**Background**

Shippers of loose cartons still fill sea containers by hand. They want a mobile truck-loading robot cell: a six-axis arm with a gripper, on a self-propelled carrier, that takes cartons from the dock's feed and stacks them inside. The builder is a machine-building shop that will make 20 a year. It has no moulds or press tools for single pieces, and its hall crane lifts 2 t.

**Goals**

- Load 600 cartons an hour, each 400 x 300 x 220 mm and 5 kg.
- Stack from the container floor up to 2.4 m.
- Carry 120 kg at the tool flange, gripper included, for heavier goods later.
- Drive at 0.2 m/s, turn on the spot on concrete, climb 10 % dock plates and cross 25 mm lips.
- Let one fitter exchange the hoses and cables at the wrist within an hour.

**Constraints**

- Work in high-cube containers to ISO 668: 2.33 m wide and 2.65 m high inside, with a doorway 2.28 m wide and 2.56 m high.
- Total mass at most 3.5 t. Some trailers have old timber floors: at most 300 kPa under the machine.
- The dock's extending conveyor follows the cell. It ends 600 mm above the floor and can push with 100 N.
- One trailing cable brings 400 V, three-phase, 32 A. There is no compressed air.
- Tool flange to ISO 9409-1-100-6-M8.
- The walkway on the machine carries a person, 1,000 N.
- Dusty dock air up to 40 °C.
- The cell must stop when anyone comes near it, to ISO 10218-2. Conveyors follow EN 619.

# The design

## What 600 cartons an hour asks

Picked singly, each carton gets 6 s. Picked four at a time, a row gets 24 s, so the arm handles rows. Two cartons stand and two lie, which makes a row 1.4 m wide and 20 kg.

The arm is sized for the full 120 kg, about 0.58 m ahead of the wrist centre, with the arm stretched. I estimate 11 kNm of tilting moment at the column.

## Fitting arm, row and carrier into a container

| Question | Chosen | Rejected |
|---|---|---|
| Height of the arm's foot | 135 mm, between the tracks | On the deck at 483 mm: when it picks from the belt, the forearm's tail rises to about 2.7 m, through the roof. Sunk, it reaches 2.51 m |
| Where the row gathers | On a cross belt ahead of the arm | Beside the arm: the cups are 780 mm ahead of the wrist centre, so the wrist would have to stand over its own column |
| Undercarriage | Two rubber tracks | Four wheels: 7 kN on about 80 x 30 mm each is 2.9 MPa |
| Holding the row | Suction cups, then forks underneath | Cups alone: two of the four cartons are covered by only two cups each, and one leak on dusty board leaves a carton hanging on a single cup |

The cross belt costs reach at the bottom of the stack; the check returns to this.

## Getting cartons up to the belt

The belts lie at 800 mm. A ramp of skate wheels starts at 587 mm and rises 6.5° to the side belt. It needs no drive: eight cartons push back with 8 x 49 N x sin 6.5° = 44 N, rolling takes about 5 % of their weight, 20 N, and the dock's conveyor gives 100 N. A wheel diverter turns the corner, and one unbroken guide runs along the front of corner and cross belt.

The gripper has 12 cups. They lift the row 25 mm, then ten fork fingers run out 250 mm and reach 212 mm under the 220 mm cartons. Run in, their tips stand 38 mm behind the cup lips.

## Holding 120 kg at full stretch

| Axis | Must hold, Nm | Drive gives, Nm |
|---|---|---|
| A1 | acceleration only | 28 x 123 x 0.85 = 2,900 |
| A2 | 9,290 − 3,900 = 5,390 (estimate) | 45 x 183 x 0.85 = 7,000 |
| A3 | 3,510 (estimate) | 28 x 162 x 0.82 = 3,700 |
| A4 | 700, with A5 at 90° | 890, reducer's limit |
| A5 | 120 x 9.81 x 0.58 + 12 for the head = 700 | 900, reducer's limit |
| A6 | 118, for a load 100 mm off axis | 340, reducer's limit |

Without help, A2 would be overloaded by a third. A hydropneumatic counterbalancer takes off the 3,900 Nm: at full reach it pulls with 20 kN on a lever of 197 mm. The A1 reducer's own bearings allow 20.6 kNm, so the column needs no separate slewing ring.

The A4 and A5 motors sit behind the elbow, where they help to balance the forearm. Their long shafts are 760 mm. At 180°/s A5 turns its shaft at 30 x 140 = 4,200 rpm, and a 20 mm bar of that length whirls at about 4,200 rpm. At 28 mm the figure is about 5,900 rpm, a little less with the 20 mm ends.

A1, A2 and A3 have buffered end stops. A1 turns ±185°, so its dog drags a loose ring along before the ring's tab meets a buffer.

## Driving on tracks

A turn on the spot needs 0.75 x 28.4 kN x 2.2 m / 4 = 11.7 kNm. Over the 1.28 m between the tracks and a 149 mm drive radius, that is 1,360 Nm a side; each gearmotor gives 1,600. At 90°/s the tracks run at 0.23 m/s.

The tracks are 300 mm wide with a closed tread, so 2 x 2.2 x 0.3 = 1.3 m² stands on a hard floor. That gives 22 kPa on average, and about twice as much at the front with the arm stretched. The links right under a wheel or roller carry more. A 35 mm spacer carries each sprocket out to the middle of its track: with a longer hub, the second gearmotor would not pass the first.

## Pieces for twenty machines a year

| Family | Material | Process, and what it asks |
|---|---|---|
| Base, column, link arm | ductile iron | sand cast, milled; drafted, with cored rooms |
| Arm housing, wrist castings | aluminium A356 | sand cast, milled; light where A2 and A3 must lift them |
| Spur gears | 16MnCr5 | hobbed, case-hardened, bore ground |
| Wrist shafts, except the A4 tube | hardened shaft steel | sawn, ends turned, keyseats milled |
| Chassis | S235 tube and plate | sawn or cut, welded; the arm's seat is milled after welding |
| Conveyor sides | aluminium 5052 | laser, brake |
| Cabinets | DC01 sheet | laser, brake, welded |
| Ramp rails, guide posts | stainless 304 | sawn or laser cut |
| Fork comb | aluminium 7075-T6 | laser, tips ground to a wedge |
| Hose clamps | PA12 | powder printed, so no mould |

Motors, reducers, counterbalancer, tracks, drum motors, diverter, pneumatics and controls are bought.

## One cable in, air made on board

The main switch feeds the arm control, the travel and belt drives, and a compressor that supplies 6 bar. Motor cables rise through the hollow A1 axis, and those of A3 to A6 run on inside the link arm. The tool's bus and air run in a hose outside it. A rotary feed-through passes both across A6. Two laser scanners at opposite corners and three stop buttons open two channels.

## Building and servicing it

1. Weld the arm plate between the track frames, complete the chassis and fit the tracks.
2. Add decks and cabinets.
3. Build the arm aside, wire it, and lower it as one unit of about 1.1 t, within the crane's 2 t, onto two pins.
4. Add gripper and conveyors, fill the gear rooms with oil, and zero the axes.

The wrist comes off as a unit behind twelve M10 screws. The hose pack from forearm to wrist plugs in at both ends, so it is exchanged without touching the cables in the arm.

## Check against the brief

| Target | Verdict |
|---|---|
| 600 cartons/h | To be tested; a 1.4 m row needs 3.5 s at the belt's 0.4 m/s, out of 18 s on average, with the side strips; stops for hand loading shorten that |
| Stack up to 2.4 m | **Missed** with this row: the wrist reaches the height, at about 2.15 m, but standing cartons are 400 mm high and lying ones 300, so the next row finds no level bed |
| Stack from the floor | **Missed** below about 0.7 m: the forearm must pass over the front guide's posts at 871 mm |
| 120 kg | Not shown yet: with the load's centre at 0.58 m, A3 is at 95 % on an estimate, which must be worked out from the parts' masses. **Missed** narrowly, on estimates, for heavy goods on this gripper: they move the centre out to about 0.75 m, where A5 is right at its rating and A3 and A4 just over. That needs a shorter gripper or stronger drives |
| Container and doorway | Met: 2.14 m wide over the stop button, 2.19 m high when driving, 2.51 m when picking; only 70 mm a side in the doorway |
| Speed, slope, lips | Met: 0.23 m/s; a 10 % slope needs 2.8 of 21 kN; frames clear the floor by 48 mm |
| Turn on the spot | Met at 2.9 t and a friction of 0.75: 1,360 Nm a side and about 110 of rolling drag, of 1,600 rated and 2,400 peak |
| 3.5 t | Met on the estimate of 2.9 t; to be weighed |
| 300 kPa | To be tested on timber: with the arm stretched, a front wheel puts 4.7 kN on one link of 72 x 300 mm, less its window of 26 x 42 mm. That is about 230 kPa if the link spreads the load evenly. A separate tread bar of 28 x 230 mm would see 730 |
| Feed at 600 mm, 100 N | Met: 587 mm, 64 N |
| 400 V, 32 A, no air | Current met: arm 18 A, drives 12 A, compressor 2 A and the 24 V supply 1 A would make 33 A, but the tracks stand still while the arm works. Air to be tested: two ejectors of 45 l/min need about all that a 750 W compressor gives at 6 bar, and the cylinders take some 11 l/min more. If the ejectors run throughout, it must be a larger one |
| Tool flange | Met: six M8 on 100 mm, pilot 63 mm, dowel hole 8 mm |
| Walkway, 1,000 N | Met: about 165 MPa in the widest bay (892 x 400 mm, 3 mm plate), against a yield of 235 |
| 40 °C, dust | To be tested; two fans of 350 m³/h draw through a filter. The cell cabinet and drive box have none: their heat is to be worked out |
| Wrist hoses in an hour | To be timed |
| ISO 10218-2, EN 619 | To be tested at commissioning |

The lowest courses must be loaded by hand. That is the price of gathering the row ahead of the arm. Reaching them takes a new front: the cross belt must clear the forearm's path after each pick, and the 480 mm high chassis must end further back. Does the buyer want that, or hand loading below 0.7 m from standing belts, since the scanners stop them with the arm, at a cost in cartons an hour?

Other trade-offs:

- The link arm can reach the near rail and the far enclosure, so the controller's safe zone keeps it off them.
- A 1.4 m row leaves 0.93 m of the container's width, and the fork comb is 1.1 m wide. The strip beside each row is filled with the cups alone. For it, the side belt's photocell counts two cartons and the cross belt stops by time. The arm takes two lying cartons there, 0.8 m wide and covered by four cups each, held 0.2 m off the gripper's middle toward the wall, so that its end plate clears the wall. Its leads stand 0.12 m past the cartons in a gap of 0.13 m, and must be drawn in; that averages three a pick, so 600 an hour leaves 18 s.
- A4, A5 and A6 have software limits only.
- After a crash at full speed, the stop pieces are exchanged.
- The cables through A1 stand about ±116° (estimate). That covers this carrier, but not the arm's own ±185°, which would tear 400 V cables. The safe zone therefore trips at ±70°; belt and stack need far less. At full stretch, with about 2,400 kgm² (estimate), the drive's peak of 7,800 Nm stops A1 from 120°/s in 39°, so at 109°, but each 0.1 s of reaction adds 12°. The limit must be drawn in by that much before release. The stop by the brake alone is measured at commissioning, and the limit drawn in further if that takes longer.

Open points, not in the model yet:

- Holding up release: the buyer's answer on the lowest courses, and the new front if the answer asks for it.
- Also holding it up: a row of one height, such as four standing cartons, with strips and picks an hour worked out anew.

design.py (build123d, millimetres) builds the pieces and their assembly, and ends with product, the parts list, where each made piece names the folder of its shop programs. Its other words: bodies: what moves as one, the first standing still; joins: how the copies of a body hold; joints: a tree, each at 0 in the pose drawn; stops: copies that meet at the end of a range; loops: pins that close a linkage; couples: gears, screws, belts and cables; followers: pushed along until they touch; order: each copy with the way it comes from, and how far; show: about six seconds of the product at work; yearly: how many are made in a year; spec: the ratings, loads, sizes and flows of such a product; drives: what moves each axis; tools: tool points with their payload; harnesses: wires and cables with their ends, holds and runs, cut to length. Part 1 of 8:

FILE: design.py
"""Mobile truck-loading cell: a six-axis arm with a row gripper on a tracked carrier with conveyors and cabinets."""
import math
from bisect import bisect
from functools import cache
from itertools import accumulate

from build123d import *


# Standards
PITCH = {3: 0.5, 4: 0.7, 5: 0.8, 6: 1, 8: 1.25, 10: 1.5, 12: 1.75, 16: 2, 20: 2.5}
TAP_DRILL = {3: 2.5, 4: 3.3, 5: 4.2, 6: 5, 8: 6.8, 10: 8.5, 12: 10.2, 16: 14, 20: 17.5}
PLUG_PITCH, GLAND_THREAD, GLAND_PITCH = 1, 32, 1.5  # fine threads of oil plugs, DIN 906 and 908, and of cable glands, EN 60423
CLEAR = {3: 3.4, 4: 4.5, 5: 5.5, 6: 6.6, 8: 9, 10: 11, 12: 13.5, 16: 17.5, 20: 22}
CAP_HEAD = {3: (5.5, 2.5), 4: (7, 3), 5: (8.5, 4), 6: (10, 5), 8: (13, 6), 10: (16, 8), 12: (18, 10), 16: (24, 14), 20: (30, 17)}  # ISO 4762: head, key
BUTTON_HEAD = {5: (9.5, 2.75, 3)}  # ISO 7380: head, its height, key
HEX_HEAD = {8: (13, 5.3, 6.8), 16: (24, 10, 14.8)}  # ISO 4017 and 4032: across flats, head, nut
CLINCH = {4: (5.4, 7.9, 2), 6: (8.7, 11, 4)}  # self-clinching nuts: hole, body, height
SPACER = {15: 19, 20: 25, 30: 34}  # steel spacer sleeves: outside by bore
KEYS = {5: (5, 3, 2.3), 6: (6, 3.5, 2.8), 10: (8, 5, 3.3)}  # DIN 6885 by width: height, depth in the shaft, depth in the hub
LEAD_IN, SHAFT_LEAD_IN, WIDE_STEP = 0.8, 0.5, 22
DRAFT = math.tan(math.radians(2))
EDGE_BREAK = 0.3  # chamfer on cut edges that a hand meets
HUB_FIT = {15: 0.01, 20: 0.015, 30: 0.02, 32: 0.02, 55: 0.04}  # interference of keyed hubs by bore, each finished to its measured shaft; they slide on at 140 C, under the temper of their teeth
TIGHT = 0.04  # interference of thin sleeves and cups
BEARING_FIT = 0.01  # interference of bearing rings
RING_SLIDE = 0.03  # G7 bores, in which the outer ring of a floating bearing slides
SLIP = 0.06  # clearance of pilots, taken off the spigot
X, Y, Z = Vector(1, 0, 0), Vector(0, 1, 0), Vector(0, 0, 1)
HERE = Location()
CUT = Mode.SUBTRACT


def frame(origin, z_dir, x_dir=None):
    """A place whose Z runs along z_dir."""
    return Plane(origin, x_dir=x_dir or (Z if abs(Vector(z_dir).X) > 0.9 else X), z_dir=z_dir).location


def circle_of(pitch_d, count, start=0.0):
    """Evenly spaced points of a bolt circle."""
    return on_circle(pitch_d, [start + 360 * k / count for k in range(count)])


def on_circle(pitch_d, angles):
    return [(pitch_d / 2 * math.cos(math.radians(a)), pitch_d / 2 * math.sin(math.radians(a))) for a in angles]


def corners(dx, dy):
    return [(i * dx / 2, j * dy / 2) for i in (-1, 1) for j in (-1, 1)]


def up(z):
    return Pos(0, 0, z)


FLIP = Rot(180, 0, 0)

MOUNT_Z, SHOULDER_OUT, SHOULDER_UP, LINK_LENGTH, ELBOW_OFFSET, FOREARM, FLANGE_OUT = 135, 330, 645, 1150, 115, 1220, 215
POSE = {"A1": -13, "A2": -125, "A3": 121, "A4": -107, "A5": -13.5, "A6": 106.5}
RANGE = {"A1": (-185, 185), "A2": (-140, -5), "A3": (-120, 168), "A4": (-350, 350), "A5": (-125, 125), "A6": (-350, 350)}

# Cycloidal reducers: output face at z = 0, input toward +z; screws as (thread, places)
# The flat joints round every gear room are closed with anaerobic flange sealant
REDUCER = {
    "A1": dict(flange_d=440, pilot_d=380, output_d=310, flange=(30, 70), length=140, bore=138, case=(12, circle_of(410, 16, 11.25)), output=(16, circle_of(250, 12, 15)), ratio=35.6),
    "A2": dict(flange_d=395, pilot_d=345, output_d=290, flange=(35, 75), length=165, bore=60, case=(12, circle_of(371, 16, 11.25)), output=(16, circle_of(180, 18, 10)), ratio=183),
    "A3": dict(flange_d=295, pilot_d=248, output_d=215, flange=(20, 45), length=130, bore=60, case=(12, circle_of(272, 12, 15)), output=(16, circle_of(180, 12, 15)), ratio=162),
    "A4": dict(flange_d=218, pilot_d=180, output_d=156, flange=(22, 42), length=95, bore=60, case=(8, circle_of(200, 12, 15)), output=(10, on_circle(130, [s * a for s in (1, -1) for a in (63, 81, 99, 117)])), ratio=49),
    "A5": dict(flange_d=189, pilot_d=160, output_d=130, flange=(42, 56), length=70, bore=36, case=(8, circle_of(175, 12, 15)), output=(10, circle_of(80, 12, 15)), ratio=35, spigot=(100, 10), case_from=12),
    "A6": dict(flange_d=150, pilot_d=120, output_d=100, flange=(14, 30), length=60, bore=30, case=(6, circle_of(135, 8, 22.5)), output=(8, circle_of(82, 6, -13) + circle_of(82, 6, 13)), ratio=39),
}

# Servomotors: flange face at z = 0, shaft toward -z; key as (width, length)
MAIN_MOTOR = dict(side=180, stator=170, brake=60, pilot_d=130, flange=16, shaft_d=32, shaft=58, key=(10, 32), screws=(12, circle_of(200, 4, 45)))
SHOULDER_MOTOR = {**MAIN_MOTOR, "stator": 240}
WRIST_MOTOR = dict(side=108, stator=160, brake=52, pilot_d=80, flange=12, shaft_d=20, shaft=40, key=(6, 16), screws=(8, circle_of(120, 4, 45)))
RESOLVER_CAP, SOCKET_RISE, SOCKET_SPREAD = 36, 17, 20

# Base
BASE_SIDE, BASE_FOOT, BASE_HEIGHT, BASE_CEILING, PILOT_DEPTH = 700, 32, 234, 195, 4
BASE_SCREWS = [(i * a, j * b) for a, b in ((310, 230), (230, 310)) for i in (-1, 1) for j in (-1, 1)]
BASE_PORT, BASE_PORT_D, BASE_PORT_BORE = Pos(-340, 0, 125) * Rot(0, 2, 0) * frame((0, 0, 0), -X), 180, 124
BASE_CLAMPING = circle_of(800, 4, 45)  # holes that hold the casting while it is milled
BASE_DOWELS, BASE_DOWEL = [(325, -170), (-325, 170)], (16, 40)
DIAMOND_LAND = 3  # the second pin is relieved toward the first: it only clocks the base, and takes 0.13 either way in their distance
A1_DRAIN = [(95, 0)]  # through the reducer's carrier and the base's ceiling
PORT_SCREWS = circle_of(156, 4, 45)
CABLE_TUBE_D, CABLE_TUBE_BORE = 110, 98
CABLE_TUBE = (-8, [(142, 0), (CABLE_TUBE_D - SLIP, 245)], [(CABLE_TUBE_BORE, 245)])
BASE_SEAT = [(REDUCER["A1"]["output_d"], PILOT_DEPTH), (CABLE_TUBE_D, 44)]
CABLE_TUBE_SCREWS = circle_of(127, 4, 45)

# Rotating column; rows are (x, bottom, top, far side, near side, fullness)
A1_AT = up(BASE_HEIGHT - PILOT_DEPTH)
TABLE_D, TABLE_Z, TABLE_TOP, GEAR_ROOM_TOP = 464, 300, 440, 412
COLUMN_ROWS = [(-470, 625, 675, -25, 90, 2.4), (-440, 592, 705, -45, 150, 2.8), (-330, 540, 695, -55, 165, 3.2), (-220, 440, 655, -56, 170, 3.4), (-110, 385, 590, -52, 172, 3.4),
               (0, 385, 580, -52, 174, 3.4), (110, 385, 690, -44, 176, 3.4), (220, 400, 812, -26, 178, 3.6), (330, 445, 848, -12, 178, 3.6)]
HORN_ROOM = [(-440, 618, 680, -18, 118, 2.4), (-330, 562, 675, -36, 146, 3), (-220, 470, 632, -38, 152, 3.2), (-130, 442, 574, -34, 154, 3.4), (-70, 440, 560, -34, 155, 3.4), (10, 440, 558, -34, 156, 3.4), (55, 440, 584, -30, 157, 3.4), (110, 440, 662, -25, 158, 3.4), (230, 446, 770, -8, 158, 3.4)]
SHOULDER_R, SHOULDER_NEAR, SHOULDER_FAR, A2_FACE, MOTOR_WELL_D = 214, 193, 18, 200, 256
A2_AT = frame((SHOULDER_OUT, -A2_FACE, SHOULDER_UP), Y)
MODULE, A1_PINION, A1_WHEEL = 2, 36, 124
A1_MOTOR_AT = Pos(0, MODULE * (A1_PINION + A1_WHEEL) / 2, TABLE_TOP) * Rot(0, 0, 90)
A2_MOTOR_AT = A2_AT * up(A2_FACE) * Rot(0, 0, -90)
CENTRE_WHEEL_Z, CENTRE_WHEEL_SCREWS, PULLER_THREADS = 156, circle_of(152, 6), circle_of(204, 3, 30)
BALANCER_Y, BALANCER_PIVOT, BALANCER_CRANK, BALANCER_ANGLE = 290, (-430, 650), 240, 65
PIVOT_AT = frame((BALANCER_PIVOT[0], -BALANCER_Y, BALANCER_PIVOT[1]), -Y)
# Stops of A2, on two lugs under the shoulder: the link arm meets a buffer 2 degrees past its range, and then the head of its pin, before the counterbalancer bottoms
A2_STOP_R, A2_LUG_D, A2_LUG_ROOT, A2_SPOT_D = 280, 96, 80, 98  # a lug's root runs from its pin toward the axis; the rear one's spot face cuts into the table's rim
A2_STOPS = [frame((SHOULDER_OUT, -SHOULDER_NEAR, SHOULDER_UP), -Y) * Rot(0, 0, angle) * Pos(A2_STOP_R, 0) for angle in (-55, 224)]
A2_PIN_D, A2_PIN_DEPTH, A2_PIN_HEAD, A2_SCREW_SEAT = 60, 60, (76, 50), 10  # the head's diameter and top, and the screw's seat, above the lug
A2_BUFFER, A2_PIN_SEAT = (A2_PIN_D, 90, 40), [(A2_PIN_D, A2_PIN_DEPTH)]
A2_STOP_PIN = (-A2_PIN_DEPTH, [(A2_PIN_D - SLIP, A2_BUFFER[2]), A2_PIN_HEAD], [(CLEAR[16], A2_SCREW_SEAT), (26, A2_PIN_HEAD[1])])
STOP_BUFFER = (40, 90, 40)
PIN_SEAT = [(44, 20)]
BALANCER_PIN = (-19, [(44 - SLIP, 0), (62, 5), (39.95, 45)], [(CLEAR[16], 45)])
PIN_CAP = (0, [(56, 8)], [(CLEAR[16], 8)])
CABLE_WELL_D, CABLE_MOUTH_D, PINION_WELL_D = 116, 86, 88
BED_BACK, BED_HALF, BED_CORNER = 91, 115, 26  # the bed of the A1 motor
BOX_POSTS = [Pos(x, 0, 715) for x in (-320, -200)]
MAST_PAD, MAST_SCREWS, EARTH_SPOTS, OIL_FACE = Pos(104, 0, 780), [(0, -18), (0, 18)], [(15, 0), (-15, 0)], TABLE_TOP + 13
OIL_HOLES, HORN_DRAINS = [(-135, 88, 0), (135, 88, 0)], [(-270, 0, 580), (90, 0, 500), (-150, 0, 500)]  # they also hold the casting while it is milled
A2_OIL_HOLES, A2_SUMP = on_circle(292, (-90, 0, 90)), (330, 163)
HORN_VENT, VENT_SPOT_D = (-262, -70, 0), 20
VENT_SPOTS = [Pos(HORN_VENT) * up(493) * FLIP, Pos(HORN_VENT) * up(664)]  # spot faces start its drill square on the sloping horn
SHOULDER_FLAT = Pos(SHOULDER_OUT, -80, SHOULDER_UP + SHOULDER_R + 1)  # the casting stands on it while its underside is milled
STAY_PAD, STAY_SCREWS = frame((0, -240, 385), -Y), [(-28, 0), (28, 0)]
COLUMN_SEATS = {
    "A1": (frame((0, 0, TABLE_Z), -Z), [(REDUCER["A1"]["pilot_d"], 72)]),
    "seal": (frame((0, 0, GEAR_ROOM_TOP), -Z), [(140, 12)]),
    "A1 motor": (A1_MOTOR_AT, [(MAIN_MOTOR["pilot_d"], 6)]),
    "A2": (A2_AT * up(A2_FACE - SHOULDER_NEAR) * FLIP, [(398, 68), (REDUCER["A2"]["pilot_d"], 159)]),
    "A2 motor": (A2_MOTOR_AT, [(MAIN_MOTOR["pilot_d"], 34)]),
}

# Link arm: X runs from the shoulder to the elbow, -Y is the near side
LINK_PARTING, HEAD_R, HEAD_THICK, A3_FACE = 250, 172, 185, 140
LINK_ROWS = [(0, -160, 160, 206, 372, 3.2), (100, -188, 128, 203, 378, 3.6), (230, -200, 90, 200, 378, 3.8), (470, -182, 84, 188, 368, 3.8),
             (800, -156, 104, 160, 345, 3.8), (1000, -152, 140, 148, 322, 3.6), (1150, -158, 160, 146, 310, 3.2)]
LINK_ROOM = [(70, -164, 120, 222, 358, 3.4), (240, -184, 74, 214, 363, 3.6), (470, -168, 70, 202, 354, 3.6), (800, -142, 90, 174, 331, 3.6), (1000, -136, 124, 164, 306, 3.4), (1080, -136, 134, 164, 298, 3.2)]
LINK_HEADS = [frame((0, -A2_FACE, 0), -Y, X), frame((LINK_LENGTH, -A3_FACE, 0), -Y, -X)]  # Z points out of the dish, X along the beam
DISH_D, DISH_LEDGES, DISH_FLOOR, DISH_POCKET_D, DISH_WINDOWS = 250, (70, 150), 40, 210, (78, 64)
DISHES = [[(DISH_D, HEAD_THICK - ledge), (DISH_POCKET_D, HEAD_THICK - DISH_FLOOR)] for ledge in DISH_LEDGES]
ELBOW_EXIT = on_circle(144, [60])[0]
LINK_DRAINS = [(240, 0, -130), (330, 0, -10), (500, 0, 0), (700, 0, -100), (900, 0, -100)]  # they also hold the casting while it is milled
DISH_SCREWS, LID_D, LID_SCREWS = circle_of(228, 4, 45), 284, on_circle(268, (-85, 0, 85))
CRANK_AT = Rot(0, -BALANCER_ANGLE, 0) * frame((BALANCER_CRANK, -BALANCER_Y, 0), -Y)
EYE_AT = Pos(LINK_LENGTH, 0, 0) * Rot(0, 48, 0) * frame((HEAD_R + 10, -LINK_PARTING, 0), -Y)
LINK_PADS = [frame((280, -388, -94), -Y) * Rot(0, 0, 8), frame((810, -356, -35), -Y)]
LINK_BOSSES = [frame((x, -y, z), -Y) for x, y, z in ((410, 378, -10), (550, 370, 8), (430, 362, -145), (570, 358, -132))]  # tapped for the user's equipment

# Arm housing: the elbow axis is Y, the forearm runs along X
ARM_REAR, ARM_FRONT, ARM_FLANGE_D, ARM_FLANGE, ARM_NECK_D = -145, 690, 268, 22, 226
ARM_ROWS = [(ARM_REAR, 92, 234, -126, 126, 7), (-60, 30, 234, -124, 124, 5), (100, -62, 231, -120, 120, 3.6), (300, -26, 229, -116, 116, 2.8), (500, 0, 227, -112, 112, 2.2), (680, 3, 227, -111, 111, 2)]
ARM_ROOM = [(-112, 110, 218, -106, 106, 4.5), (-50, 60, 219, -109, 109, 4.5), (100, -46, 217, -106, 106, 3.5), (300, -12, 215, -102, 102, 2.8), (500, 13, 214, -99, 99, 2.2), (691, 16, 214, -98, 98, 2)]
ELBOW_R, ELBOW_NEAR, A3_MOTOR_Y = 160, 133, 22
A3_AT = frame((0, -A3_FACE, 0), Y)
A3_MOTOR_AT = frame((0, A3_MOTOR_Y, 0), Y)
WRIST_PINION, WRIST_WHEEL, SHAFT_ANGLE = 25, 50, 48
SHAFT_RADIUS = MODULE * (WRIST_PINION + WRIST_WHEEL) / 2
A4_LINE = frame((0, 0, ELBOW_OFFSET), X, Z)  # Z runs along the forearm from the elbow, X points up
SHAFT_SPOTS = on_circle(2 * SHAFT_RADIUS, (SHAFT_ANGLE, -SHAFT_ANGLE))
REAR_MOTORS = [A4_LINE * Pos(x, y, ARM_REAR) * Rot(0, 180, 0) for x, y in SHAFT_SPOTS]
REAR_MOTOR_SEAT = [(WRIST_MOTOR["pilot_d"], 5), (44, 45)]
WRIST_CIRCLE = 246
WRIST_SCREWS, GEAR_PLATE_SCREWS, GEAR_PLATE_SINK = circle_of(WRIST_CIRCLE, 12, 15), on_circle(WRIST_CIRCLE, (60, 120, 240, 300)), 7  # four sunk screws keep the wrist shut while it is off the arm
WRIST_DOWEL, WRIST_DOWEL_DEPTH = on_circle(WRIST_CIRCLE, [0]), 12  # it clocks the gear plate and the arm housing to the wrist housing
HAND_HOLE, HAND_HOLE_D, HAND_HOLE_SCREWS = frame((410, 136, 100), Y), 110, circle_of(130, 4, 45)
ARM_POSTS = [Pos(x, 0, 252) for x in (-105, 265)]
ARM_PAD, ARM_GLAND, GROMMET_HOLE = frame((400, -122, 135), -Y), frame((285, -124, 95), -Y), 50
ARM_SEATS = {
    "A3": (A3_AT * up(A3_FACE - ELBOW_NEAR) * FLIP, [(298, 38), (REDUCER["A3"]["pilot_d"], 125)]),
    "A3 motor": (A3_MOTOR_AT, [(MAIN_MOTOR["pilot_d"], 31)]),
    "wrist": (A4_LINE * up(ARM_FRONT), [(204, 8)]),
    "gland": (ARM_GLAND, [(GROMMET_HOLE, 28)]),
}

# End stops of A1 and A3: two screws of the reducer's case hold a dog on its flange. Foot and head are (inner radius, outer radius, half angle, top)
STOP_DOGS = {
    "A1": dict(turn=135, foot=(191, 244, 15.5, 21), head=(223, 244, 5, 38), under_screw=9, overrun=2),
    "A3": dict(turn=30, foot=(125, 148, 22, 15), head=(119, 153, 22, 34), under_screw=20, overrun=0.4),
}
DOG_HOLE, DOG_SINK_D = 12.5, 20
DOG_AT = {axis: at * up(REDUCER[axis]["flange"][0]) * FLIP * Rot(0, 0, STOP_DOGS[axis]["turn"]) for axis, at in (("A1", A1_AT), ("A3", A3_AT))}
# A1 turns more than once round: its dog drags a ring on the base's neck along by its tab, until the tab meets one of two buffers
BASE_NECK_D, DRAG_RING, DRAG_TAB, DRAG_RING_AT = 346, (346.5, 436, 15), (315, 8), up(221) * Rot(0, 0, 180 - STOP_DOGS["A1"]["turn"])  # bore, outside, thickness; the tab's reach and half angle
DRAG_SWING = RANGE["A1"][1] + STOP_DOGS["A1"]["overrun"] - 180 + STOP_DOGS["A1"]["head"][2] + DRAG_TAB[1]
A1_STOP_R, STOP_BOSS_D, STOP_POST_LENGTH = 295, 66, 130
A1_STOP_ANGLE = DRAG_SWING + DRAG_TAB[1] + math.degrees(math.asin(STOP_BUFFER[1] / 2 / A1_STOP_R))
A1_STOPS = [DRAG_RING_AT * Rot(0, 0, side * A1_STOP_ANGLE) * Pos(A1_STOP_R, 0, -17) for side in (-1, 1)]
# The A3 dog runs in a groove in the link arm's head; a pad on each of its ends meets the groove's end before the wrist can reach the column
STOP_PAD, GROOVE_R, GROOVE_DEPTH, GROOVE_CORNER = (30, 18, 5), (115, 157), 20, 5.5
GROOVE_HALF = (RANGE["A3"][1] - RANGE["A3"][0]) / 2 + STOP_DOGS["A3"]["overrun"] + STOP_DOGS["A3"]["head"][2]
GROOVE_FLOOR = Pos(LINK_LENGTH, 0, 0) * Rot(0, sum(RANGE["A3"]) / 2, 0) * DOG_AT["A3"] * up(REDUCER["A3"]["flange"][0] - PILOT_DEPTH + GROOVE_DEPTH) * FLIP
STOP_PADS = [Rot(0, 0, side * STOP_DOGS["A3"]["head"][2]) * frame((sum(GROOVE_R) / 2, 0, 24.5), Y * side) for side in (-1, 1)]

# Wrist housing: lengths along the forearm from the elbow
GEAR_PLATE = (-5, [(204 - 2 * SLIP, 0), (ARM_FLANGE_D, 20), (214 - 2 * SLIP, 25)], [(WRIST_MOTOR["pilot_d"], -1), (46, 25)])
HOUSING_REAR, HOUSING_FRONT, HOUSING_FRONT_D, HOUSING_WALL, A4_FACE = 710, 1026, 246, 812, 1032
HOUSING_SEATS = {
    "gears": (frame((0, 0, HOUSING_REAR), -Z), [(214, HOUSING_WALL - HOUSING_REAR), (80, 118), (72, 127)]),
    "A4": (up(HOUSING_FRONT), [(221, 36), (REDUCER["A4"]["pilot_d"], 91)]),
}
SHAFT_SEAT = [(42, 12), (34, 14)]
WAVE_SPRING = (35, 41, 2)  # bore, outside, fitted height: it presses the floating rear bearing of each pinion shaft forward
FLOATING_SEAT = [(SHAFT_SEAT[0][0] + RING_SLIDE, SHAFT_SEAT[0][1] + WAVE_SPRING[2]), (32, 30.5)]
PLUG_ANGLE = 75
WRIST_PAD, WRIST_FLAT = frame((920, 122, ELBOW_OFFSET), Y), (110, 80)
OIL_PLUGS = [Rot(0, 0, PLUG_ANGLE) * frame((r, 0, z), X) for r, z in ((128, 765), (122, 900))]  # spur gears, A4 reducer
HOUSING_THREADS = [Rot(0, 0, turn) * OIL_PLUGS[1] * up(6) for turn in (-25, 25)]  # for the user's equipment
A5_GEARS, A4_GEARS, WHEEL_WIDTH = 758, 783, 20
COUPLED_D, PINION_BORE = WRIST_MOTOR["shaft_d"], 20
# The long shafts are thick between their couplings, so that they don't whirl; the front coupling is shrunk on up to the shoulder
DRIVE_SHAFT = dict(d=28, ends=(-105, 654.5), steps=[(COUPLED_D, -75), (28, 626.5), (COUPLED_D, 654.5)], keys=[(6, 16, -90), (6, 16, 641)])
PINION_SHAFT = dict(d=25, ends=(655, 824), steps=[(18, 702), (20, 715), (25, A5_GEARS - 1), (PINION_BORE, 824)], keys=[(6, 16, 668), (6, 16, A5_GEARS + 10), (6, 16, A4_GEARS + 10)])
A5_TUBE = dict(d=30, bore=18, ends=(755, 1057), keys=[(6, 16, A5_GEARS + 10), (6, 16, 1046)], relief=(24, 1))  # its end bears only on the outer ring of the A6 shaft's bearing
A6_SHAFT = dict(d=17, ends=(726, 1087), steps=[(15, 753), (17, A5_TUBE["ends"][1]), (15, 1087)], keys=[(5, 12, 738), (5, 12, 1077)])
A4_WHEEL_BORE = 55
A4_TUBE = (A4_GEARS, [(A4_WHEEL_BORE + HUB_FIT[A4_WHEEL_BORE], 803), (62, 808), (57, HOUSING_WALL), (50.01, 830), (48, 937), (44.96, 964)], [(37, A4_GEARS + 12), (34, 964)])
A4_TUBE_KEYS = [(A4_WHEEL_BORE, 6, 16, A4_GEARS + 10), (45, 6, 16, 951)]
RETAINER, RETAINER_SCREWS = (73, 104, 3), circle_of(93, 4)  # bore, outside, thickness

# Wrist fork and head: the origin is the wrist centre, the A5 axis is Y
CHEEK_PINION, CHEEK_WHEEL = 40, 80
CROSS_X = -MODULE * (CHEEK_PINION + CHEEK_WHEEL) / 2
FORK_REAR, FORK_GAP, CHEEK_FACE, CHEEK_GEARS, CHEEK_GEAR_WIDTH = A4_FACE - FOREARM - PILOT_DEPTH, 59, 112, 119, 14
CHEEK_R, CHEEK_TAIL_R, CHEEK_WALL, FORK_SCREW_X, BEVEL_BOX_R = 96, 58, 12, -170, 45
A5_CHEEK_R, A5_RECESS = 108, (191, 23)  # the lower cheek holds the A5 reducer, whose flange lies in this recess
CHEEKS = {1: A5_CHEEK_R, -1: CHEEK_R}
CHEEK_SCREWS = {r: on_circle(2 * r - CHEEK_WALL, (-100, -35, 35, 100)) + [(CROSS_X + x, y) for x, y in on_circle(2 * CHEEK_TAIL_R - CHEEK_WALL, (125, 235))] for r in CHEEKS.values()}
FORK_ROWS = [(FORK_REAR, -102, 102, -102, 102, 2), (-176, -98, 98, -105, 105, 2.2), (-156, -70, 70, -107, 107, 2.8), (-125, -42, 42, -108, 108, 3.4)]
CARTRIDGE_D, CARTRIDGE_LENGTH, CARTRIDGE_CIRCLE = 68, 54, 79
CARTRIDGE_SCREWS, FORK_CARTRIDGE_SCREWS = circle_of(CARTRIDGE_CIRCLE, 4, 45), on_circle(CARTRIDGE_CIRCLE, (60, 135, 225, 300))
CARTRIDGE_RELIEF = Pos(-CROSS_X, 0)  # the recess for the A5 reducer's flange runs on through the cartridge beside it; both cheeks take the same piece
CARTRIDGE = (-CARTRIDGE_LENGTH, [(CARTRIDGE_D - SLIP, -5), (89, 0)], [(32, 9 - CARTRIDGE_LENGTH), (27, -9), (32, 0)])
HEAD_HALF, HEAD_HUB_R, HEAD_FRONT, A5_FACE, A6_FACE, SUPPORT_Y = 56, 55, 165, 47, 195, 84
A5_INPUT_END = CHEEK_GEARS + CHEEK_GEAR_WIDTH - A5_FACE
A5_INPUT_D, A5_INPUT_KEY, A5_KEY_LENGTH, A5_UNDER_SCREW = 20, 6, 16, 49  # the reducer's input shaft and its key, DIN 6885 A; the carrier under the heads of its screws
# The trunnion's spigot and the nose of the head's cartridge reach in, and carry a bearing right behind each mitre gear of the head
MITRE_BEARING, HEAD_CARTRIDGE_FACE = 36, HEAD_FRONT - 38  # from the wrist centre
HEAD_CARTRIDGE = (MITRE_BEARING - HEAD_CARTRIDGE_FACE, [(43, -CARTRIDGE_LENGTH), *CARTRIDGE[1]], [(32, MITRE_BEARING + 9 - HEAD_CARTRIDGE_FACE), *CARTRIDGE[2][1:]])
TRUNNION = (MITRE_BEARING, [(50 - SLIP, HEAD_HALF), (90.01, SUPPORT_Y + 18), (98, 111)], [(32, MITRE_BEARING + 9), (27, 102), (32, 111)])
TRUNNION_SCREWS = circle_of(70, 6, 30)
A5_SEAL, A5_SEAL_Y = (90, 110, 8), 75  # it keeps the oil of the A6 gears out of the throat; the support bearing beside it floats by 1
FORK_SEATS = {
    "A4": (frame((FORK_REAR, 0, 0), -X, Y), [(REDUCER["A4"]["output_d"], PILOT_DEPTH), (70, 62)]),
    "A5": (frame((0, CHEEK_FACE, 0), Y), [A5_RECESS, (REDUCER["A5"]["pilot_d"], 56)]),
    "support": (frame((0, -CHEEK_FACE, 0), -Y), [(125 + RING_SLIDE, CHEEK_FACE - A5_SEAL_Y - A5_SEAL[2]), (A5_SEAL[1], CHEEK_FACE - A5_SEAL_Y), (104, 56)]),
    **{side: (frame((CROSS_X, side * CHEEK_FACE, 0), Y * side), [(90, 5), (CARTRIDGE_D, CHEEK_FACE + 1)]) for side in (1, -1)},
}
HEAD_SEATS = {
    "A5": (frame((0, HEAD_HALF, 0), Y), [(REDUCER["A5"]["spigot"][0], HEAD_HALF - A5_FACE)]),
    "trunnion": (frame((0, -HEAD_HALF, 0), -Y), [(50, 80)]),
    "A6": (frame((HEAD_FRONT, 0, 0), X), [(REDUCER["A6"]["pilot_d"], 32), (92, 43), (CARTRIDGE_D, 95), (44, 155)]),
}
LARGE_MITRE, SMALL_MITRE, MITRE_PINION = (23, 32, 44, 56), (14, 20, 26, 32), (23, 32, 44, 66)  # from the apex: toe, heel, hub diameter, hub end
MITRE_PINION_BORE = [(28, 33), (24, 36), (28, 43)]  # round the A6 gear's hub, the lip, and the seat of the A6 shaft's bearing
END_THREAD, END_WASHER, A5_END_WASHER = (5, 13), (5.3, 20, 1.5), (5.3, 25, 1.5)  # a stud in the shaft's end draws each cheek gear home without load on the bearings; a screw and washer keep it there
A5_CROSS_SHAFT = dict(d=15, ends=(24, 133), keys=[(5, 12, 44), (5, 12, 125)], thread=END_THREAD)
A6_CROSS_SHAFT = dict(d=15, ends=(14, 133), keys=[(5, 12, 23), (5, 12, 125)], thread=END_THREAD)
HEAD_SHAFT = dict(d=15, ends=(14, 162), keys=[(5, 12, 23), (5, 22, 149)])
# Tool flange: ISO 9409-1-100-6-M8, and the circle of ISO 9409-1-125-6-M10
TOOL_FLANGE = (-23, [(160, 0)], [(REDUCER["A6"]["output_d"], -20), (40, -7), (63, 0)])
FLANGE_M8, FLANGE_M10, FLANGE_DOWEL = circle_of(100, 6, 30), circle_of(125, 6), on_circle(100, [0])
COVER_T, CHEEK_COVER, CHEEK_POCKET, CHEEK_ROUND = 4, 30, 22.5, 10
CHEEK_RECESS, CHEEK_RECESSES = [(28, 4)], [Pos(x, 0, CHEEK_POCKET) * FLIP for x in (0, CROSS_X)]  # over the screws in the shafts' ends
CHEEK_PLUG, CHEEK_PORTS = (10, 7, 14, 4), [Pos(30, side * 66, CHEEK_COVER) for side in (1, -1)]  # thread, its length, collar, its height: seated, the tip stays inside the wall

# Flush taper plugs, DIN 906 M8 x 1, that fill and drain the other gear rooms: the mouths in each piece, and the length of their holes
OIL_PORTS = {
    "Base": ([Pos(x, y, BASE_CEILING) * FLIP for x, y in A1_DRAIN], 36),
    "Arm housing": ([A3_MOTOR_AT * Pos(0, side * 110) for side in (1, -1)], 32),
    "Wrist housing": ([frame((-r, 0, z), -X) for r, z in ((131, 790), (127, 900))], 28),
    "Wrist fork": ([frame((CROSS_X - 2, 0, side * BEVEL_BOX_R), Z * side) for side in (1, -1)], 16),
    "Wrist head": ([frame((0, side * 8, side * (HEAD_HUB_R + 1)), Z * side) for side in (1, -1)], 36),
}

# Zeroing gauges: the feeler of a cartridge on one link drops into a notch in the next at the angles of ZEROING
ZEROING = {"A1": 0, "A2": -90, "A3": 90, "A4": 0, "A5": 0, "A6": 0}
FEELERS, GAUGE_T, GAUGE_WIDTH, NOTCH = {"Zeroing gauge": 19, "Long zeroing gauge": 53}, 4, 30, (3.5, 3)
GAUGE_BRACKETS = {"Gauge bracket": (30, [(-44, 0), (-62, 0)]), "Tall gauge bracket": (88, [(-22, -8), (-22, 8)])}  # height of the feeler, screws
GAUGE_FEET = {  # X runs along the feeler, from the face that the cartridge is screwed against
    "A1": frame((0, -TABLE_D / 2 - 20, BASE_HEIGHT), Z, Y),
    "A2": frame((SHOULDER_OUT, -179, SHOULDER_FLAT.position.Z), Z, -Y),
    "A3": frame((0, -129, -ELBOW_R), -Z, -Y),
}
GAUGE_BLOCK, GAUGE_BLOCK_SCREWS, GAUGE_BLOCK_AT = (14, 40, 13), [(-7, -14), (-7, 14)], Rot(0, 0, -90) * Pos(122.5, 0, HOUSING_FRONT)
A1_GAUGE_PAD = GAUGE_FEET["A1"] * Pos(-20, 0)
A5_GAUGE = Rot(0, -70, 0) * frame((98.5, -69, 0), X)
GAUGE_TAB_FOOT, A6_GAUGE = REDUCER["A6"]["case"][1][3:5], frame((FLANGE_OUT - 10, -99.5, 0), -Y)
A4_GAUGE = GAUGE_BLOCK_AT * frame((0, 0, GAUGE_BLOCK[2] / 2), X)

# Cable holders on the arm. Clamps: bore, height of the axis, length; their M6 screws bear on steel sleeves
HOSE_D, LOOM_D, TRUNK_D, GUIDE_TUBE_D, GUIDE_TUBE_WALL, CLAMP_EAR = 66, 21, 26, 110, 5, 10
RISER_D, LINK_LOOM_D, ARM_LOOM_D = 38, 30, 26  # the servo cables' bundle up the A1 axis, along the link arm, and out of the forearm
CLAMPS = {"Hose": (HOSE_D, 42, 36), "Loom": (LOOM_D, 28, 24), "Trunk": (TRUNK_D, 28, 24), "Riser": (RISER_D, 28, 24), "Link loom": (LINK_LOOM_D, 28, 24)}
SLEEVE_D, SLEEVE_PLAY = 8, 0.5
COLLAR_HEIGHT, COLLAR_LENGTH, COLLAR_PINCH, PORT_PLATE_T = 80, 40, frame((0, 13, 153), Y), 6
COLLAR_SCREWS = [(0, -72), (0, 72)]
DISH_CLAMP = Pos(70, 0)
DISH_CLAMP_NUTS = [(DISH_CLAMP.position.X, side * (LINK_LOOM_D / 2 + 14)) for side in (-1, 1)]
MAST_CLAMP = frame((CLAMPS["Riser"][1], 0, 715), -X)
BASE_CLAMP, TRUNK_STAY_SCREWS = frame((-135, CLAMPS["Riser"][1], 105), -Y), [(-92, -8), (-92, 8)]  # the trunk's fixed end
STAY_CLAMP, STAY_LOOM_CLAMP, BRACKET_T = frame((0, -414, 590), -Y), Pos(0, -330, 428), 6
EARTH_COLLAR, LINK_EARTH = 5, on_circle(224, [70])  # studs bond the column, and from it the link arm
WRIST_CLAMP, FORK_CLAMP = Pos(15, -112, BRACKET_T) * Rot(0, 0, 25), Pos(-80, 0, CHEEK_COVER)
DRESS_PLATE_T, GUIDE_TUBE_X, GUIDE_TUBE_Y = 8, (-20, 600), -20
PROTECTOR_R, PROTECTOR_ANGLE, PROTECTOR_RIBS, PROTECTOR_D = 260, 52, 6, 92
DRESS_TOP = up(ARM_POSTS[0].position.Z + DRESS_PLATE_T)
GUIDE_CLAMPS, LOOP_CLAMP = [DRESS_TOP * Pos(x, GUIDE_TUBE_Y) for x in (15, 565)], DRESS_TOP * Pos(-60, 200)
# Two stays hang under the dress plate and carry the leads of the A4 and A5 motors
LEAD_STAYS, LEAD_STAY_SCREWS, LEAD_CLAMP = [DRESS_TOP * Pos(x, 134, -DRESS_PLATE_T) for x in (85, -105)], [(-11, 36), (11, 36)], frame((0, BRACKET_T, -122), Y)
# The hose pack of forearm and wrist wears first: it plugs into a bracket on the dress plate, and is exchanged by itself
INTERFACE, INTERFACE_T, INTERFACE_SCREWS = DRESS_TOP * Pos(150, 200), 4, [(-26, -20), (-26, 20)]
INTERFACE_PORTS = [INTERFACE * frame((0, y, CLAMPS["Hose"][1]), X) for y in (-15, 15)]

# Base connector plate and resolver box
MOTOR_SOCKET, MOTOR_SOCKET_SIZE, MOTOR_SOCKET_SCREWS = HERE, (34, 111), corners(32, 130)  # heavy-duty bulkhead housing, size 24 B
MOTOR_HOUSING, MOTOR_CUT_OUT = (43, 120), (53, 140)  # its outside, and the opening that passes it with its hood and levers
ROUND_SOCKETS = {"data": (-38, -27), "tool": (-44, 0), "air": (-38, 27)}
BULKHEAD_THREAD, BULKHEAD_HOLE, BULKHEAD_SHANK, BULKHEAD_REACH, BULKHEAD_NUT = 16, 16.3, 11, 20, (22, 4)  # M16 x 1.5 for signals, M16 x 1 for air; the nut across its corners, and its height
BOX_AT, BOX_SIZE, BOX_WALL, BOX_FLOOR, BOX_CORNER = Pos(-280, 0, 715), (220, 140, 50), 6, 8, 18
BOX_PORT, BOX_BUNDLE_D = frame((BOX_SIZE[0] / 2, 0, 29), X), 17
BOX_LID_SCREWS = corners(BOX_SIZE[0] - 12, BOX_SIZE[1] - 12)
BOARD_SIZE, BOARD_X, BOARD_RISE = (90, 120, 1.6), -52, 12
BOARD_PEGS = [(39.82, 16.5 * (3 - k)) for k in range(7)]  # Micro-Fit 3.0 right-angle headers
BOARD_SCREWS = [(x, y) for x in (-36, 20) for y in (-54, 54)]

# Row gripper: X runs out from the tool flange, Y along the row of cartons
NECK_D, NECK_BORE, NECK_START, BEAM_BACK, DISC_T = 95, 65, 15, 185, 18
NECK_SCREWS, NECK_DOWELS, DOWEL_DEPTH, DRIVER_HOLE_D = circle_of(80, 8, 22.5), circle_of(80, 2, 90), 12, 15
NECK, NECK_ENDS = (NECK_START, [(NECK_D - SLIP, BEAM_BACK)], [(NECK_BORE, BEAM_BACK)]), [up(NECK_START) * FLIP, up(BEAM_BACK)]
TOOL_DISC = (-6, [(63 - SLIP, 0), (160, DISC_T)], [(40, NECK_START), (NECK_D, DISC_T)])
GRIP_BEAM, GRIP_SPAN, GRIP_BEAM_Z, END_PLATE_T = (100, 150, 8), 1124, 5, 8
CUP_BAR, CUP_BAR_X, CUP_BAR_Z = (50, 50, 5), 405, (75, -10)
CUP_Y, CUP_REACH = (-520, -335, -150, 150, 335, 520), 135
SLIDE_Y, SLIDE_BODY, FORK_STROKE, SLIDE_SCREWS = (-400, 400), (80, 120, 50), 250, corners(40, 96)  # the body's length is without its stroke
FORK_Y, FORK_WIDTH, FORK_LENGTH, FORK_T = (-520, -440, -300, -180, -40, 40, 180, 300, 440, 520), 55, 245, 6  # run in, the tips are 38 behind the cups
YOKE_SCREWS = [(0, -40), (0, 40)]
FORK_HEEL, FORK_NOSE, FORK_BEVEL = 15, 1.5, 15
# Two short cylinders lift the cups and the row, so that the forks run in under it
LIFT_Y, LIFT_STROKE, LUG_WIDTH = (-250, 250), 25, 116
BEAM_FRONT, CUP_FRAME_TOP, CUP_END_HALF = BEAM_BACK + GRIP_BEAM[0], CUP_BAR_Z[0] + CUP_BAR[1] / 2, 35
LIFTS = [frame((BEAM_FRONT, y, CUP_FRAME_TOP - LIFT_STROKE - 22), -X) for y in LIFT_Y]
FORK_YOKE_FACE, LIFT_YOKE_FACE = Pos(FORK_STROKE + 12, 0, -SLIDE_BODY[2] - 1) * FLIP, frame((LIFT_STROKE + 22, 0, -SLIDE_BODY[2] / 2), X)
LIFT_PORTS = [frame((x, side * 68, -SLIDE_BODY[2] / 2), Y * side) for side in (-1, 1) for x in (-12, -96)]
BEAM_IN_TOOL = Pos(BEAM_BACK + GRIP_BEAM[0] / 2, -GRIP_SPAN / 2, GRIP_BEAM_Z) * Rot(0, 0, 90)
SWITCH_CLIP, SWITCH_LEADS_D = frame((GRIP_SPAN / 2 - 265, 0, -GRIP_BEAM[1] / 2), -Z, -Y), 7  # under the beam, it keeps the lift switches' leads off the forks
VALVES_Y, IO_BOX_Y, TOOL_CLAMP_Y, UNIT_SCREWS = -400, -200, -500, [(0, -68), (0, 68)]
VALVE_PORTS = [frame((53, 16 * k, 22), X) for k in range(-3, 4)] + [frame((49, y, 52), X) for y in (16, 42)]
TOOL_CLAMP = Pos(GRIP_SPAN / 2 + TOOL_CLAMP_Y, 0, GRIP_BEAM[1] / 2)
TOOL_STAY = frame((GRIP_SPAN / 2 - 215, 0, -GRIP_BEAM[1] / 2 - BRACKET_T), -Z, X)
NECK_CLAMP = Pos(0, -115) * Rot(0, 0, 45)
IO_PORTS, SLIDE_PORTS = [Pos(x, y, 38) for x in (-14, 14) for y in (-40, 0, 40)], [Pos(-290, y, 8) for y in (-20, 20)]
# Magnetic switches over both ends of the piston's stroke, on one cylinder of each yoked pair: the lift waits for "forks in", the forks for "cups up"
FORK_SWITCHES = [frame((-40, SLIDE_BODY[1] / 2, -12), Y), frame((-40 - FORK_STROKE, 45, 0), Z, -X)]
LIFT_SWITCHES = [frame((-40 - back, y, -SLIDE_BODY[2]), -Z) for back, y in ((0, -12), (LIFT_STROKE, -28))]
END_SWITCH, END_SWITCH_SCREW = (30, 10, 6), [(8, 0)]
CARTON = (220, 300, 400)

# Rotary feed-through for air and bus on the neck: Z runs out from the flange, X points down
FEED_D, FEED_REAR, FEED_STEP, FEED_FRONT, FEED_FLAT, FEED_BLOCK, TORQUE_ARM_T = 140, 80, 136, 166, 86, 98, 3
FEED_BUSH_D, FEED_BUSH_FLANGE = 10, 2  # rubber bushes let the stator follow the rotor
FEED_STATOR, FEED_ROTOR = frame((FLANGE_OUT, 0, 0), X, Y), frame((0, 0, 0), X, -Z)
FEED_INLETS = [frame((FEED_FLAT + 31, y, FEED_BLOCK - 6), -Z) for y in (-9, 9)]
FEED_OUTLETS = [frame((x, -76, (FEED_STEP + FEED_FRONT) / 2), -Y) for x in (56, 36)]
FEED_FIXING, FEED_SCREWS, FEED_SET_SCREW = frame((FEED_FLAT - FEED_BUSH_FLANGE, 0, FEED_REAR + 9), X), [(0, -28), (0, 28)], frame((-FEED_D / 2, 0, (FEED_STEP + FEED_FRONT) / 2), -X)
A6_CASE_FACE = frame((A6_FACE - REDUCER["A6"]["flange"][0], 0, 0), X, Y)
TORQUE_ARM_FOOT, HEAD_CLAMP = REDUCER["A6"]["case"][1][::7], frame((203, FEED_FLAT + TORQUE_ARM_T, 0), Y)

# Chassis: the origin is on the floor under A1, X is forward; sections are (width, height, wall)
FRAME_TOP, BEAM, BEAM_Y, BEAM_ENDS = 480, (80, 160, 6), 420, (-1480, 1990)
CROSS_TUBES = (-1440, -1215, 560, 1950)
OUTRIGGER, OUTRIGGER_LENGTH, OUTRIGGER_SCREWS = (80, 80, 6), 480, (190, 350)
EDGE_BEAM_ENDS, PLUG_GRIP = (-690, 800), 0.04
POST, BEARER_BAR = (60, 60, 4), (80, 504, 10)
TRACK_FRAME_T, ARM_PLATE, ARM_PLATE_CUT = 20, (780, 920, 40), 2
PLATE_CLAMPING = corners(600, 830)

DECK_T, DECK_ENDS, DECK_NEAR, DECK_FAR, DECK_WELL, DECK_SCREWS = 3, (-1170, 1540), 826, 940, 385, (-800, -300, 250, 850, 1480)
DECK_SLOT = (8.5, 7)  # the screws' slots lie lengthwise, where the threads in the beams stray by 1.2; their width is ISO 273 coarse
DECK_HATCHES, DECK_HATCH_D, DECK_STUD = {1: (-570, 300), -1: (-995, -150)}, 100, (-860, -260)
FAR_EDGE_Y, FAR_EDGE_SCREWS = DECK_FAR - OUTRIGGER[0] / 2, (-1130, -900, 700, 1100, 1480)  # the far deck is walked on: a beam lies under the whole of its edge
FAR_OUTRIGGER_LENGTH = OUTRIGGER_LENGTH - OUTRIGGER[0]
CABLE_RAIL_D, CABLE_RAIL_Y = 12, 360
WELL_BEARER_X = DECK_WELL + 35  # tubes under the edges of the arm's well, and from them under the seam of the decks
REAR_SEAM = (CROSS_TUBES[1] + BEAM[0] / 2, -WELL_BEARER_X - POST[0] / 2)
FRONT_SEAM = (CROSS_TUBES[2] + BEAM[0] / 2, CROSS_TUBES[3] - BEAM[0] / 2)

# Guards: two safety laser scanners hang at opposite corners, outside the tracks, and each sweeps one end and one flank. A stop button stands at each end of the front conveyors
SCANNER_PLATE, SCANNER, SCANNER_SCREWS = (190, 170, 8), Pos(-45, 0), [(0, -64), (0, 64)]
SCANNER_SOCKET, STATION_SOCKET = frame((10, 64, 50), Y), frame((52, -46, 25), -Y)
IO_PLATE, IO_PLATE_AT = (90, 170, 8), frame((BEAM_ENDS[1], 0, FRAME_TOP - BEAM[1] / 2), X)
# Mains cable and pendant lead go down two stays under the plinth, clipped above and below the scan plane and outside both fields
DROP_STAY, DROP_STAY_X, DROP_CLIPS, CLIP_BAND = (290, 60, 8), -1540, [(-100, 0), (-270, 0)], (15, 2)
PHOTOCELL_RISE, PHOTOCELL_SOCKET = 128, frame((0, 93, 17), -Y)

# Tracks
TRACK_Y, TRACK_WIDTH, TRACK_T, WHEEL_R = 640, 300, 30, 140
TRACK_PITCH, TRACK_LINKS, LINK_BAR, TRACK_WINDOW, SPROCKET_TEETH = 72, 74, 30, 26, 13  # a steel link lies in each bar between two windows
SPROCKET_X, ROLLER_X, ROLLER_R = -1050, (-620, -180, 260, 700), 50
IDLER_X, CORD_R = SPROCKET_X + (TRACK_LINKS - SPROCKET_TEETH) * TRACK_PITCH / 2, SPROCKET_TEETH * TRACK_PITCH / math.tau
ROLLER_FOOT, ROLLER_SCREWS = (-30, 110, -50, 50), [(0, 0), (80, 0)]  # X is up; the foot stays shut to 4 kN m
SPROCKET_TOOTH = (18, 34, 16)  # height, width at the root and at the tip
WHEEL_Z, FRAME_Y = TRACK_T + WHEEL_R, BEAM_Y + BEAM[0] / 2
TRACK_OUT = TRACK_Y - FRAME_Y
SPROCKET_T, SPROCKET_SCREWS, GEARMOTOR_SCREWS = 20, circle_of(110, 10), circle_of(196, 8)
SPROCKET_SPACER = 35  # it carries the sprocket out to the track's middle: with a longer hub, the second gearmotor would not pass the first
HUB_FACE = TRACK_OUT - SPROCKET_T / 2 - SPROCKET_SPACER
GEARMOTOR_SOCKETS = [frame((95, 0, z), X) for z in (-350, -300)]
TENSION_LUG, TENSION_REACH = (50, 60, 20), 75
# Each idler stands in a fork: the track frame, and a cheek on a spar through the track's loop. A tie joins both frames there
CHEEK_OUT, SPAR_X, IDLER_SLOT, IDLER_WASHER = 2 * TRACK_OUT - TRACK_FRAME_T, 845, (70, 21), (21, 44, 8)

# Conveyors
BELT_TOP, CONVEYOR_Y, CROSS_BELT_X, CROSS_BELT_Y, SIDE_BELT_X = 800, -860, 1844, 66, 916  # both belts end within 5 of the corner, EN 619
INNER_WIDTH, SIDE_T, SIDE_FLANGE, SIDE_LENGTH, SIDE_DEPTH = 510, 3, 38, 1328, 210
DRUM_D, DRUM_X, BELT_T, BELT_WIDTH = 80, 620, 3, 486
DRUM_Z, NUT_HOLE, TENSIONER_T, POST_BAR = -BELT_T - DRUM_D / 2, CLINCH[6][0], 18, (36, 10)
FOOT_Y, BELT_FEET = 234, (-486, -354, 354, 486)
BED_SCREWS = [(x, z) for x in (-420, -210, 0, 210, 420) for z in (-26, -56)]
SIDE_VENT, SIDE_VENT_HOLES, SIDE_SLOT = Pos(30, -155), [(0, 0), *circle_of(30, 6), *circle_of(58, 12)], Pos(160, -160) * Rot(0, 0, 90)
POST_X, POST_SCREWS, TENSIONER_X, TENSIONER_SCREWS = (-480, -120, 120, 480), (-115, -80), 580, (-15, 15)
GUIDE_BAR, GUIDE_SCREWS, CORNER_GUIDES, FRONT_GUIDE, STOP_TIE = (1170, 15, 40), 960, (75, 175), 25, -12
CORNER_LENGTH, CORNER_SCREWS = 500, [(x, z) for x in (-220, 220) for z in (-160, -105)]
CORNER_NUTS = [(x, z) for x in (SIDE_BELT_X + POST_X[2] + GUIDE_SCREWS - CROSS_BELT_X, 0) for z in POST_SCREWS]
# Two plates close the corner's ends, under the diverter's screws: the front one carries the guide, the rear one covers the side belt's nip
CORNER_OUT, CORNER_TABS, CORNER_GUIDE_SCREWS, NIP_GAP, TRANSFER_DROP = INNER_WIDTH / 2 + 2 * SIDE_T, (200, -175, -90), (-200, 200), 3, 2
CORNER_FRONT = frame((CORNER_OUT, 0, 0), X, Y)
ROW_CELL = CORNER_FRONT * Pos(140, -60)  # before the middle of a row's last carton
DIVERTER_SOCKET = (-130, 150)
RAMP_START, RAMP_SLOPE, AXLES, AXLE_PITCH, AXLE_D, RAMP_DEPTH = (183, 756), 6.5, 18, 100, 12, 125
RAMP_LENGTH = (AXLES - 1) * AXLE_PITCH + 80
RAMP_AT = Pos(RAMP_START[0], CONVEYOR_Y, RAMP_START[1]) * Rot(0, -RAMP_SLOPE, 0) * Pos(-(AXLES - 1) * AXLE_PITCH / 2, 0)
RAMP_FEET, RAIL_POSTS, RAIL_Z, RAIL_D = (0, 730), (-800, -300, 300, 800), 65, 20
RAIL_POST_SCREWS = (-70, -35)
RAIL_TIE = (SIDE_BELT_X + POST_X[2] - (RAMP_AT * up(RAIL_Z)).position.X) / math.cos(math.radians(RAMP_SLOPE))  # where the near rail meets the corner guide's post
RAIL_TIE_Z = (RAMP_AT * Pos(RAIL_TIE, 0, RAIL_Z)).position.Z - BELT_TOP
FAR_RAIL, NEAR_RAIL = (-950, 830), (-360, 1740)
SKATE_D, SKATE_SLEEVE_D, SKATE_WHEELS = 48, 16, range(-225, 200, 100)
RAMP_POSTS = [(RAMP_AT * Pos(x, 0, -RAMP_DEPTH - BEARER_BAR[2])).position for x in RAMP_FEET]
OUTRIGGERS = (*[p.X for p in RAMP_POSTS], SIDE_BELT_X + BELT_FEET[0], SIDE_BELT_X + BELT_FEET[-1], CROSS_BELT_X)
FAR_OUTRIGGERS = (FAR_EDGE_SCREWS[0], *OUTRIGGERS[:4])
SCANNER_PLATES = [frame((x, y, FRAME_TOP - OUTRIGGER[1] - SCANNER_PLATE[0] / 2), (side, side, 0), Z) for side, x, y in ((-1, -1650, -900), (1, FAR_OUTRIGGERS[-1], 815))]
# Bridges under the tubes take the ties of the sensors' leads: length, height, thickness, and their window
TIE_BRIDGE, TIE_WINDOW = (60, 20, 8), (36, 12)
TIE_BRIDGES = [frame((x, y, FRAME_TOP - tube[1]), X, -Y) for x, y, tube in ((CROSS_TUBES[0], 80, BEAM), (CROSS_TUBES[0], -280, BEAM),
                                                                           (SCANNER_PLATES[0].position.X, -660, OUTRIGGER), (OUTRIGGERS[4], -560, OUTRIGGER), (OUTRIGGERS[3], -880, OUTRIGGER))]

# Cabinets: the origin is under the middle of the front, X runs to the back; size is (depth, width, height), door is (y0, y1, z0, z1)
WALL_T, PLATE_T, WALL_FLANGE, DOOR_DEPTH, PLINTH_T = 2, 3, 30, 24, 4
CONTROLLER_AT, CELL_AT, DRIVE_BOX_AT = Pos(-1708, -134, 750), Pos(-1708, 505, 600), Pos(-170, 900, FRAME_TOP + DECK_T) * Rot(0, 0, -90)
PLINTH_BAND = 80
PLINTH_HEIGHT, PLINTH_REAR, PLINTH_BEARER_LENGTH = CONTROLLER_AT.position.Z - FRAME_TOP, CONTROLLER_AT.position.X - DOOR_DEPTH, 560
CELL_BEARER, CELL_BEARER_LENGTH, CELL_BEARERS, CELL_SCREW_Y = (80, 120, 6), 400, (-1440, -1080), (-110, 110)
PANEL_THREAD, HINGE_BLOCK, DOOR_SWING = 22, (22, 17, 25), 184
MAINS_GLAND, MAINS_D, PENDANT_D = Pos(160, -20), 16.6, 8
CABINETS = {
    "Controller": dict(size=(535, 782, 960), roof=48, door=(-373, 262, 275, 908), hinged=-1, locks=(575,), feet=[(x, y) for x in (150, 480) for y in (-350, 350)], hatch=(48, -55, 70, 520), ports=[]),
    "Cell cabinet": dict(size=(740, 400, 1240), roof=30, door=(-182, 182, 190, 1204), hinged=1, locks=(520, 850), feet=[(x - CELL_AT.position.X, y) for x in CELL_BEARERS for y in CELL_SCREW_Y],
                         hatch=(380, -150, 110, 80), ports=[(-120, 1150, 24)]),
    "Drive box": dict(size=(300, 1100, 812), roof=30, door=(-532, 532, 20, 776), hinged=1, locks=(400,), hatch=None, ports=[(-400, 90, 70)],
                      feet=[(DRIVE_BOX_AT.position.Y - FRAME_Y - y, x - DRIVE_BOX_AT.position.X) for x in OUTRIGGERS[:2] for y in OUTRIGGER_SCREWS]),
}
SILL_HEIGHT, PILLAR_WIDTH = 120, 125
# Screws blank the threads by which a cabinet is bayed to the next or hung on a wall
CELL_SIDE_FACE, CELL_SIDE_SCREWS = frame((0, -CABINETS["Cell cabinet"]["size"][1] / 2, 0), -Y), [(x, z) for x in (40, 700) for z in (65, 1175)]
DRIVE_BOX_SCREWS = [(z, y) for z in (70, 720) for y in (-510, 510)]
RAIL_HEIGHT, DOOR_RAILS = 60, {"Cell cabinet": (160, 1178), "Drive box": (PLATE_T, 750)}  # strips behind the lower and upper edge of a door
PANEL_DEPTH, PANEL_TOP, PANEL_LIP = 110, 302, 36  # the controller's connection panel shuts the bay under its door off from the inside
PANEL_HOLES = {"motors": MOTOR_CUT_OUT, "data": 26, "pendant": 26, "bus": 21, "mains": 58}  # each passes the hood or coupling nut of its plug
RACK_EARTH, PANEL_STUD = frame((-210, 270, 488), Y), Pos(15, 250, PANEL_TOP)
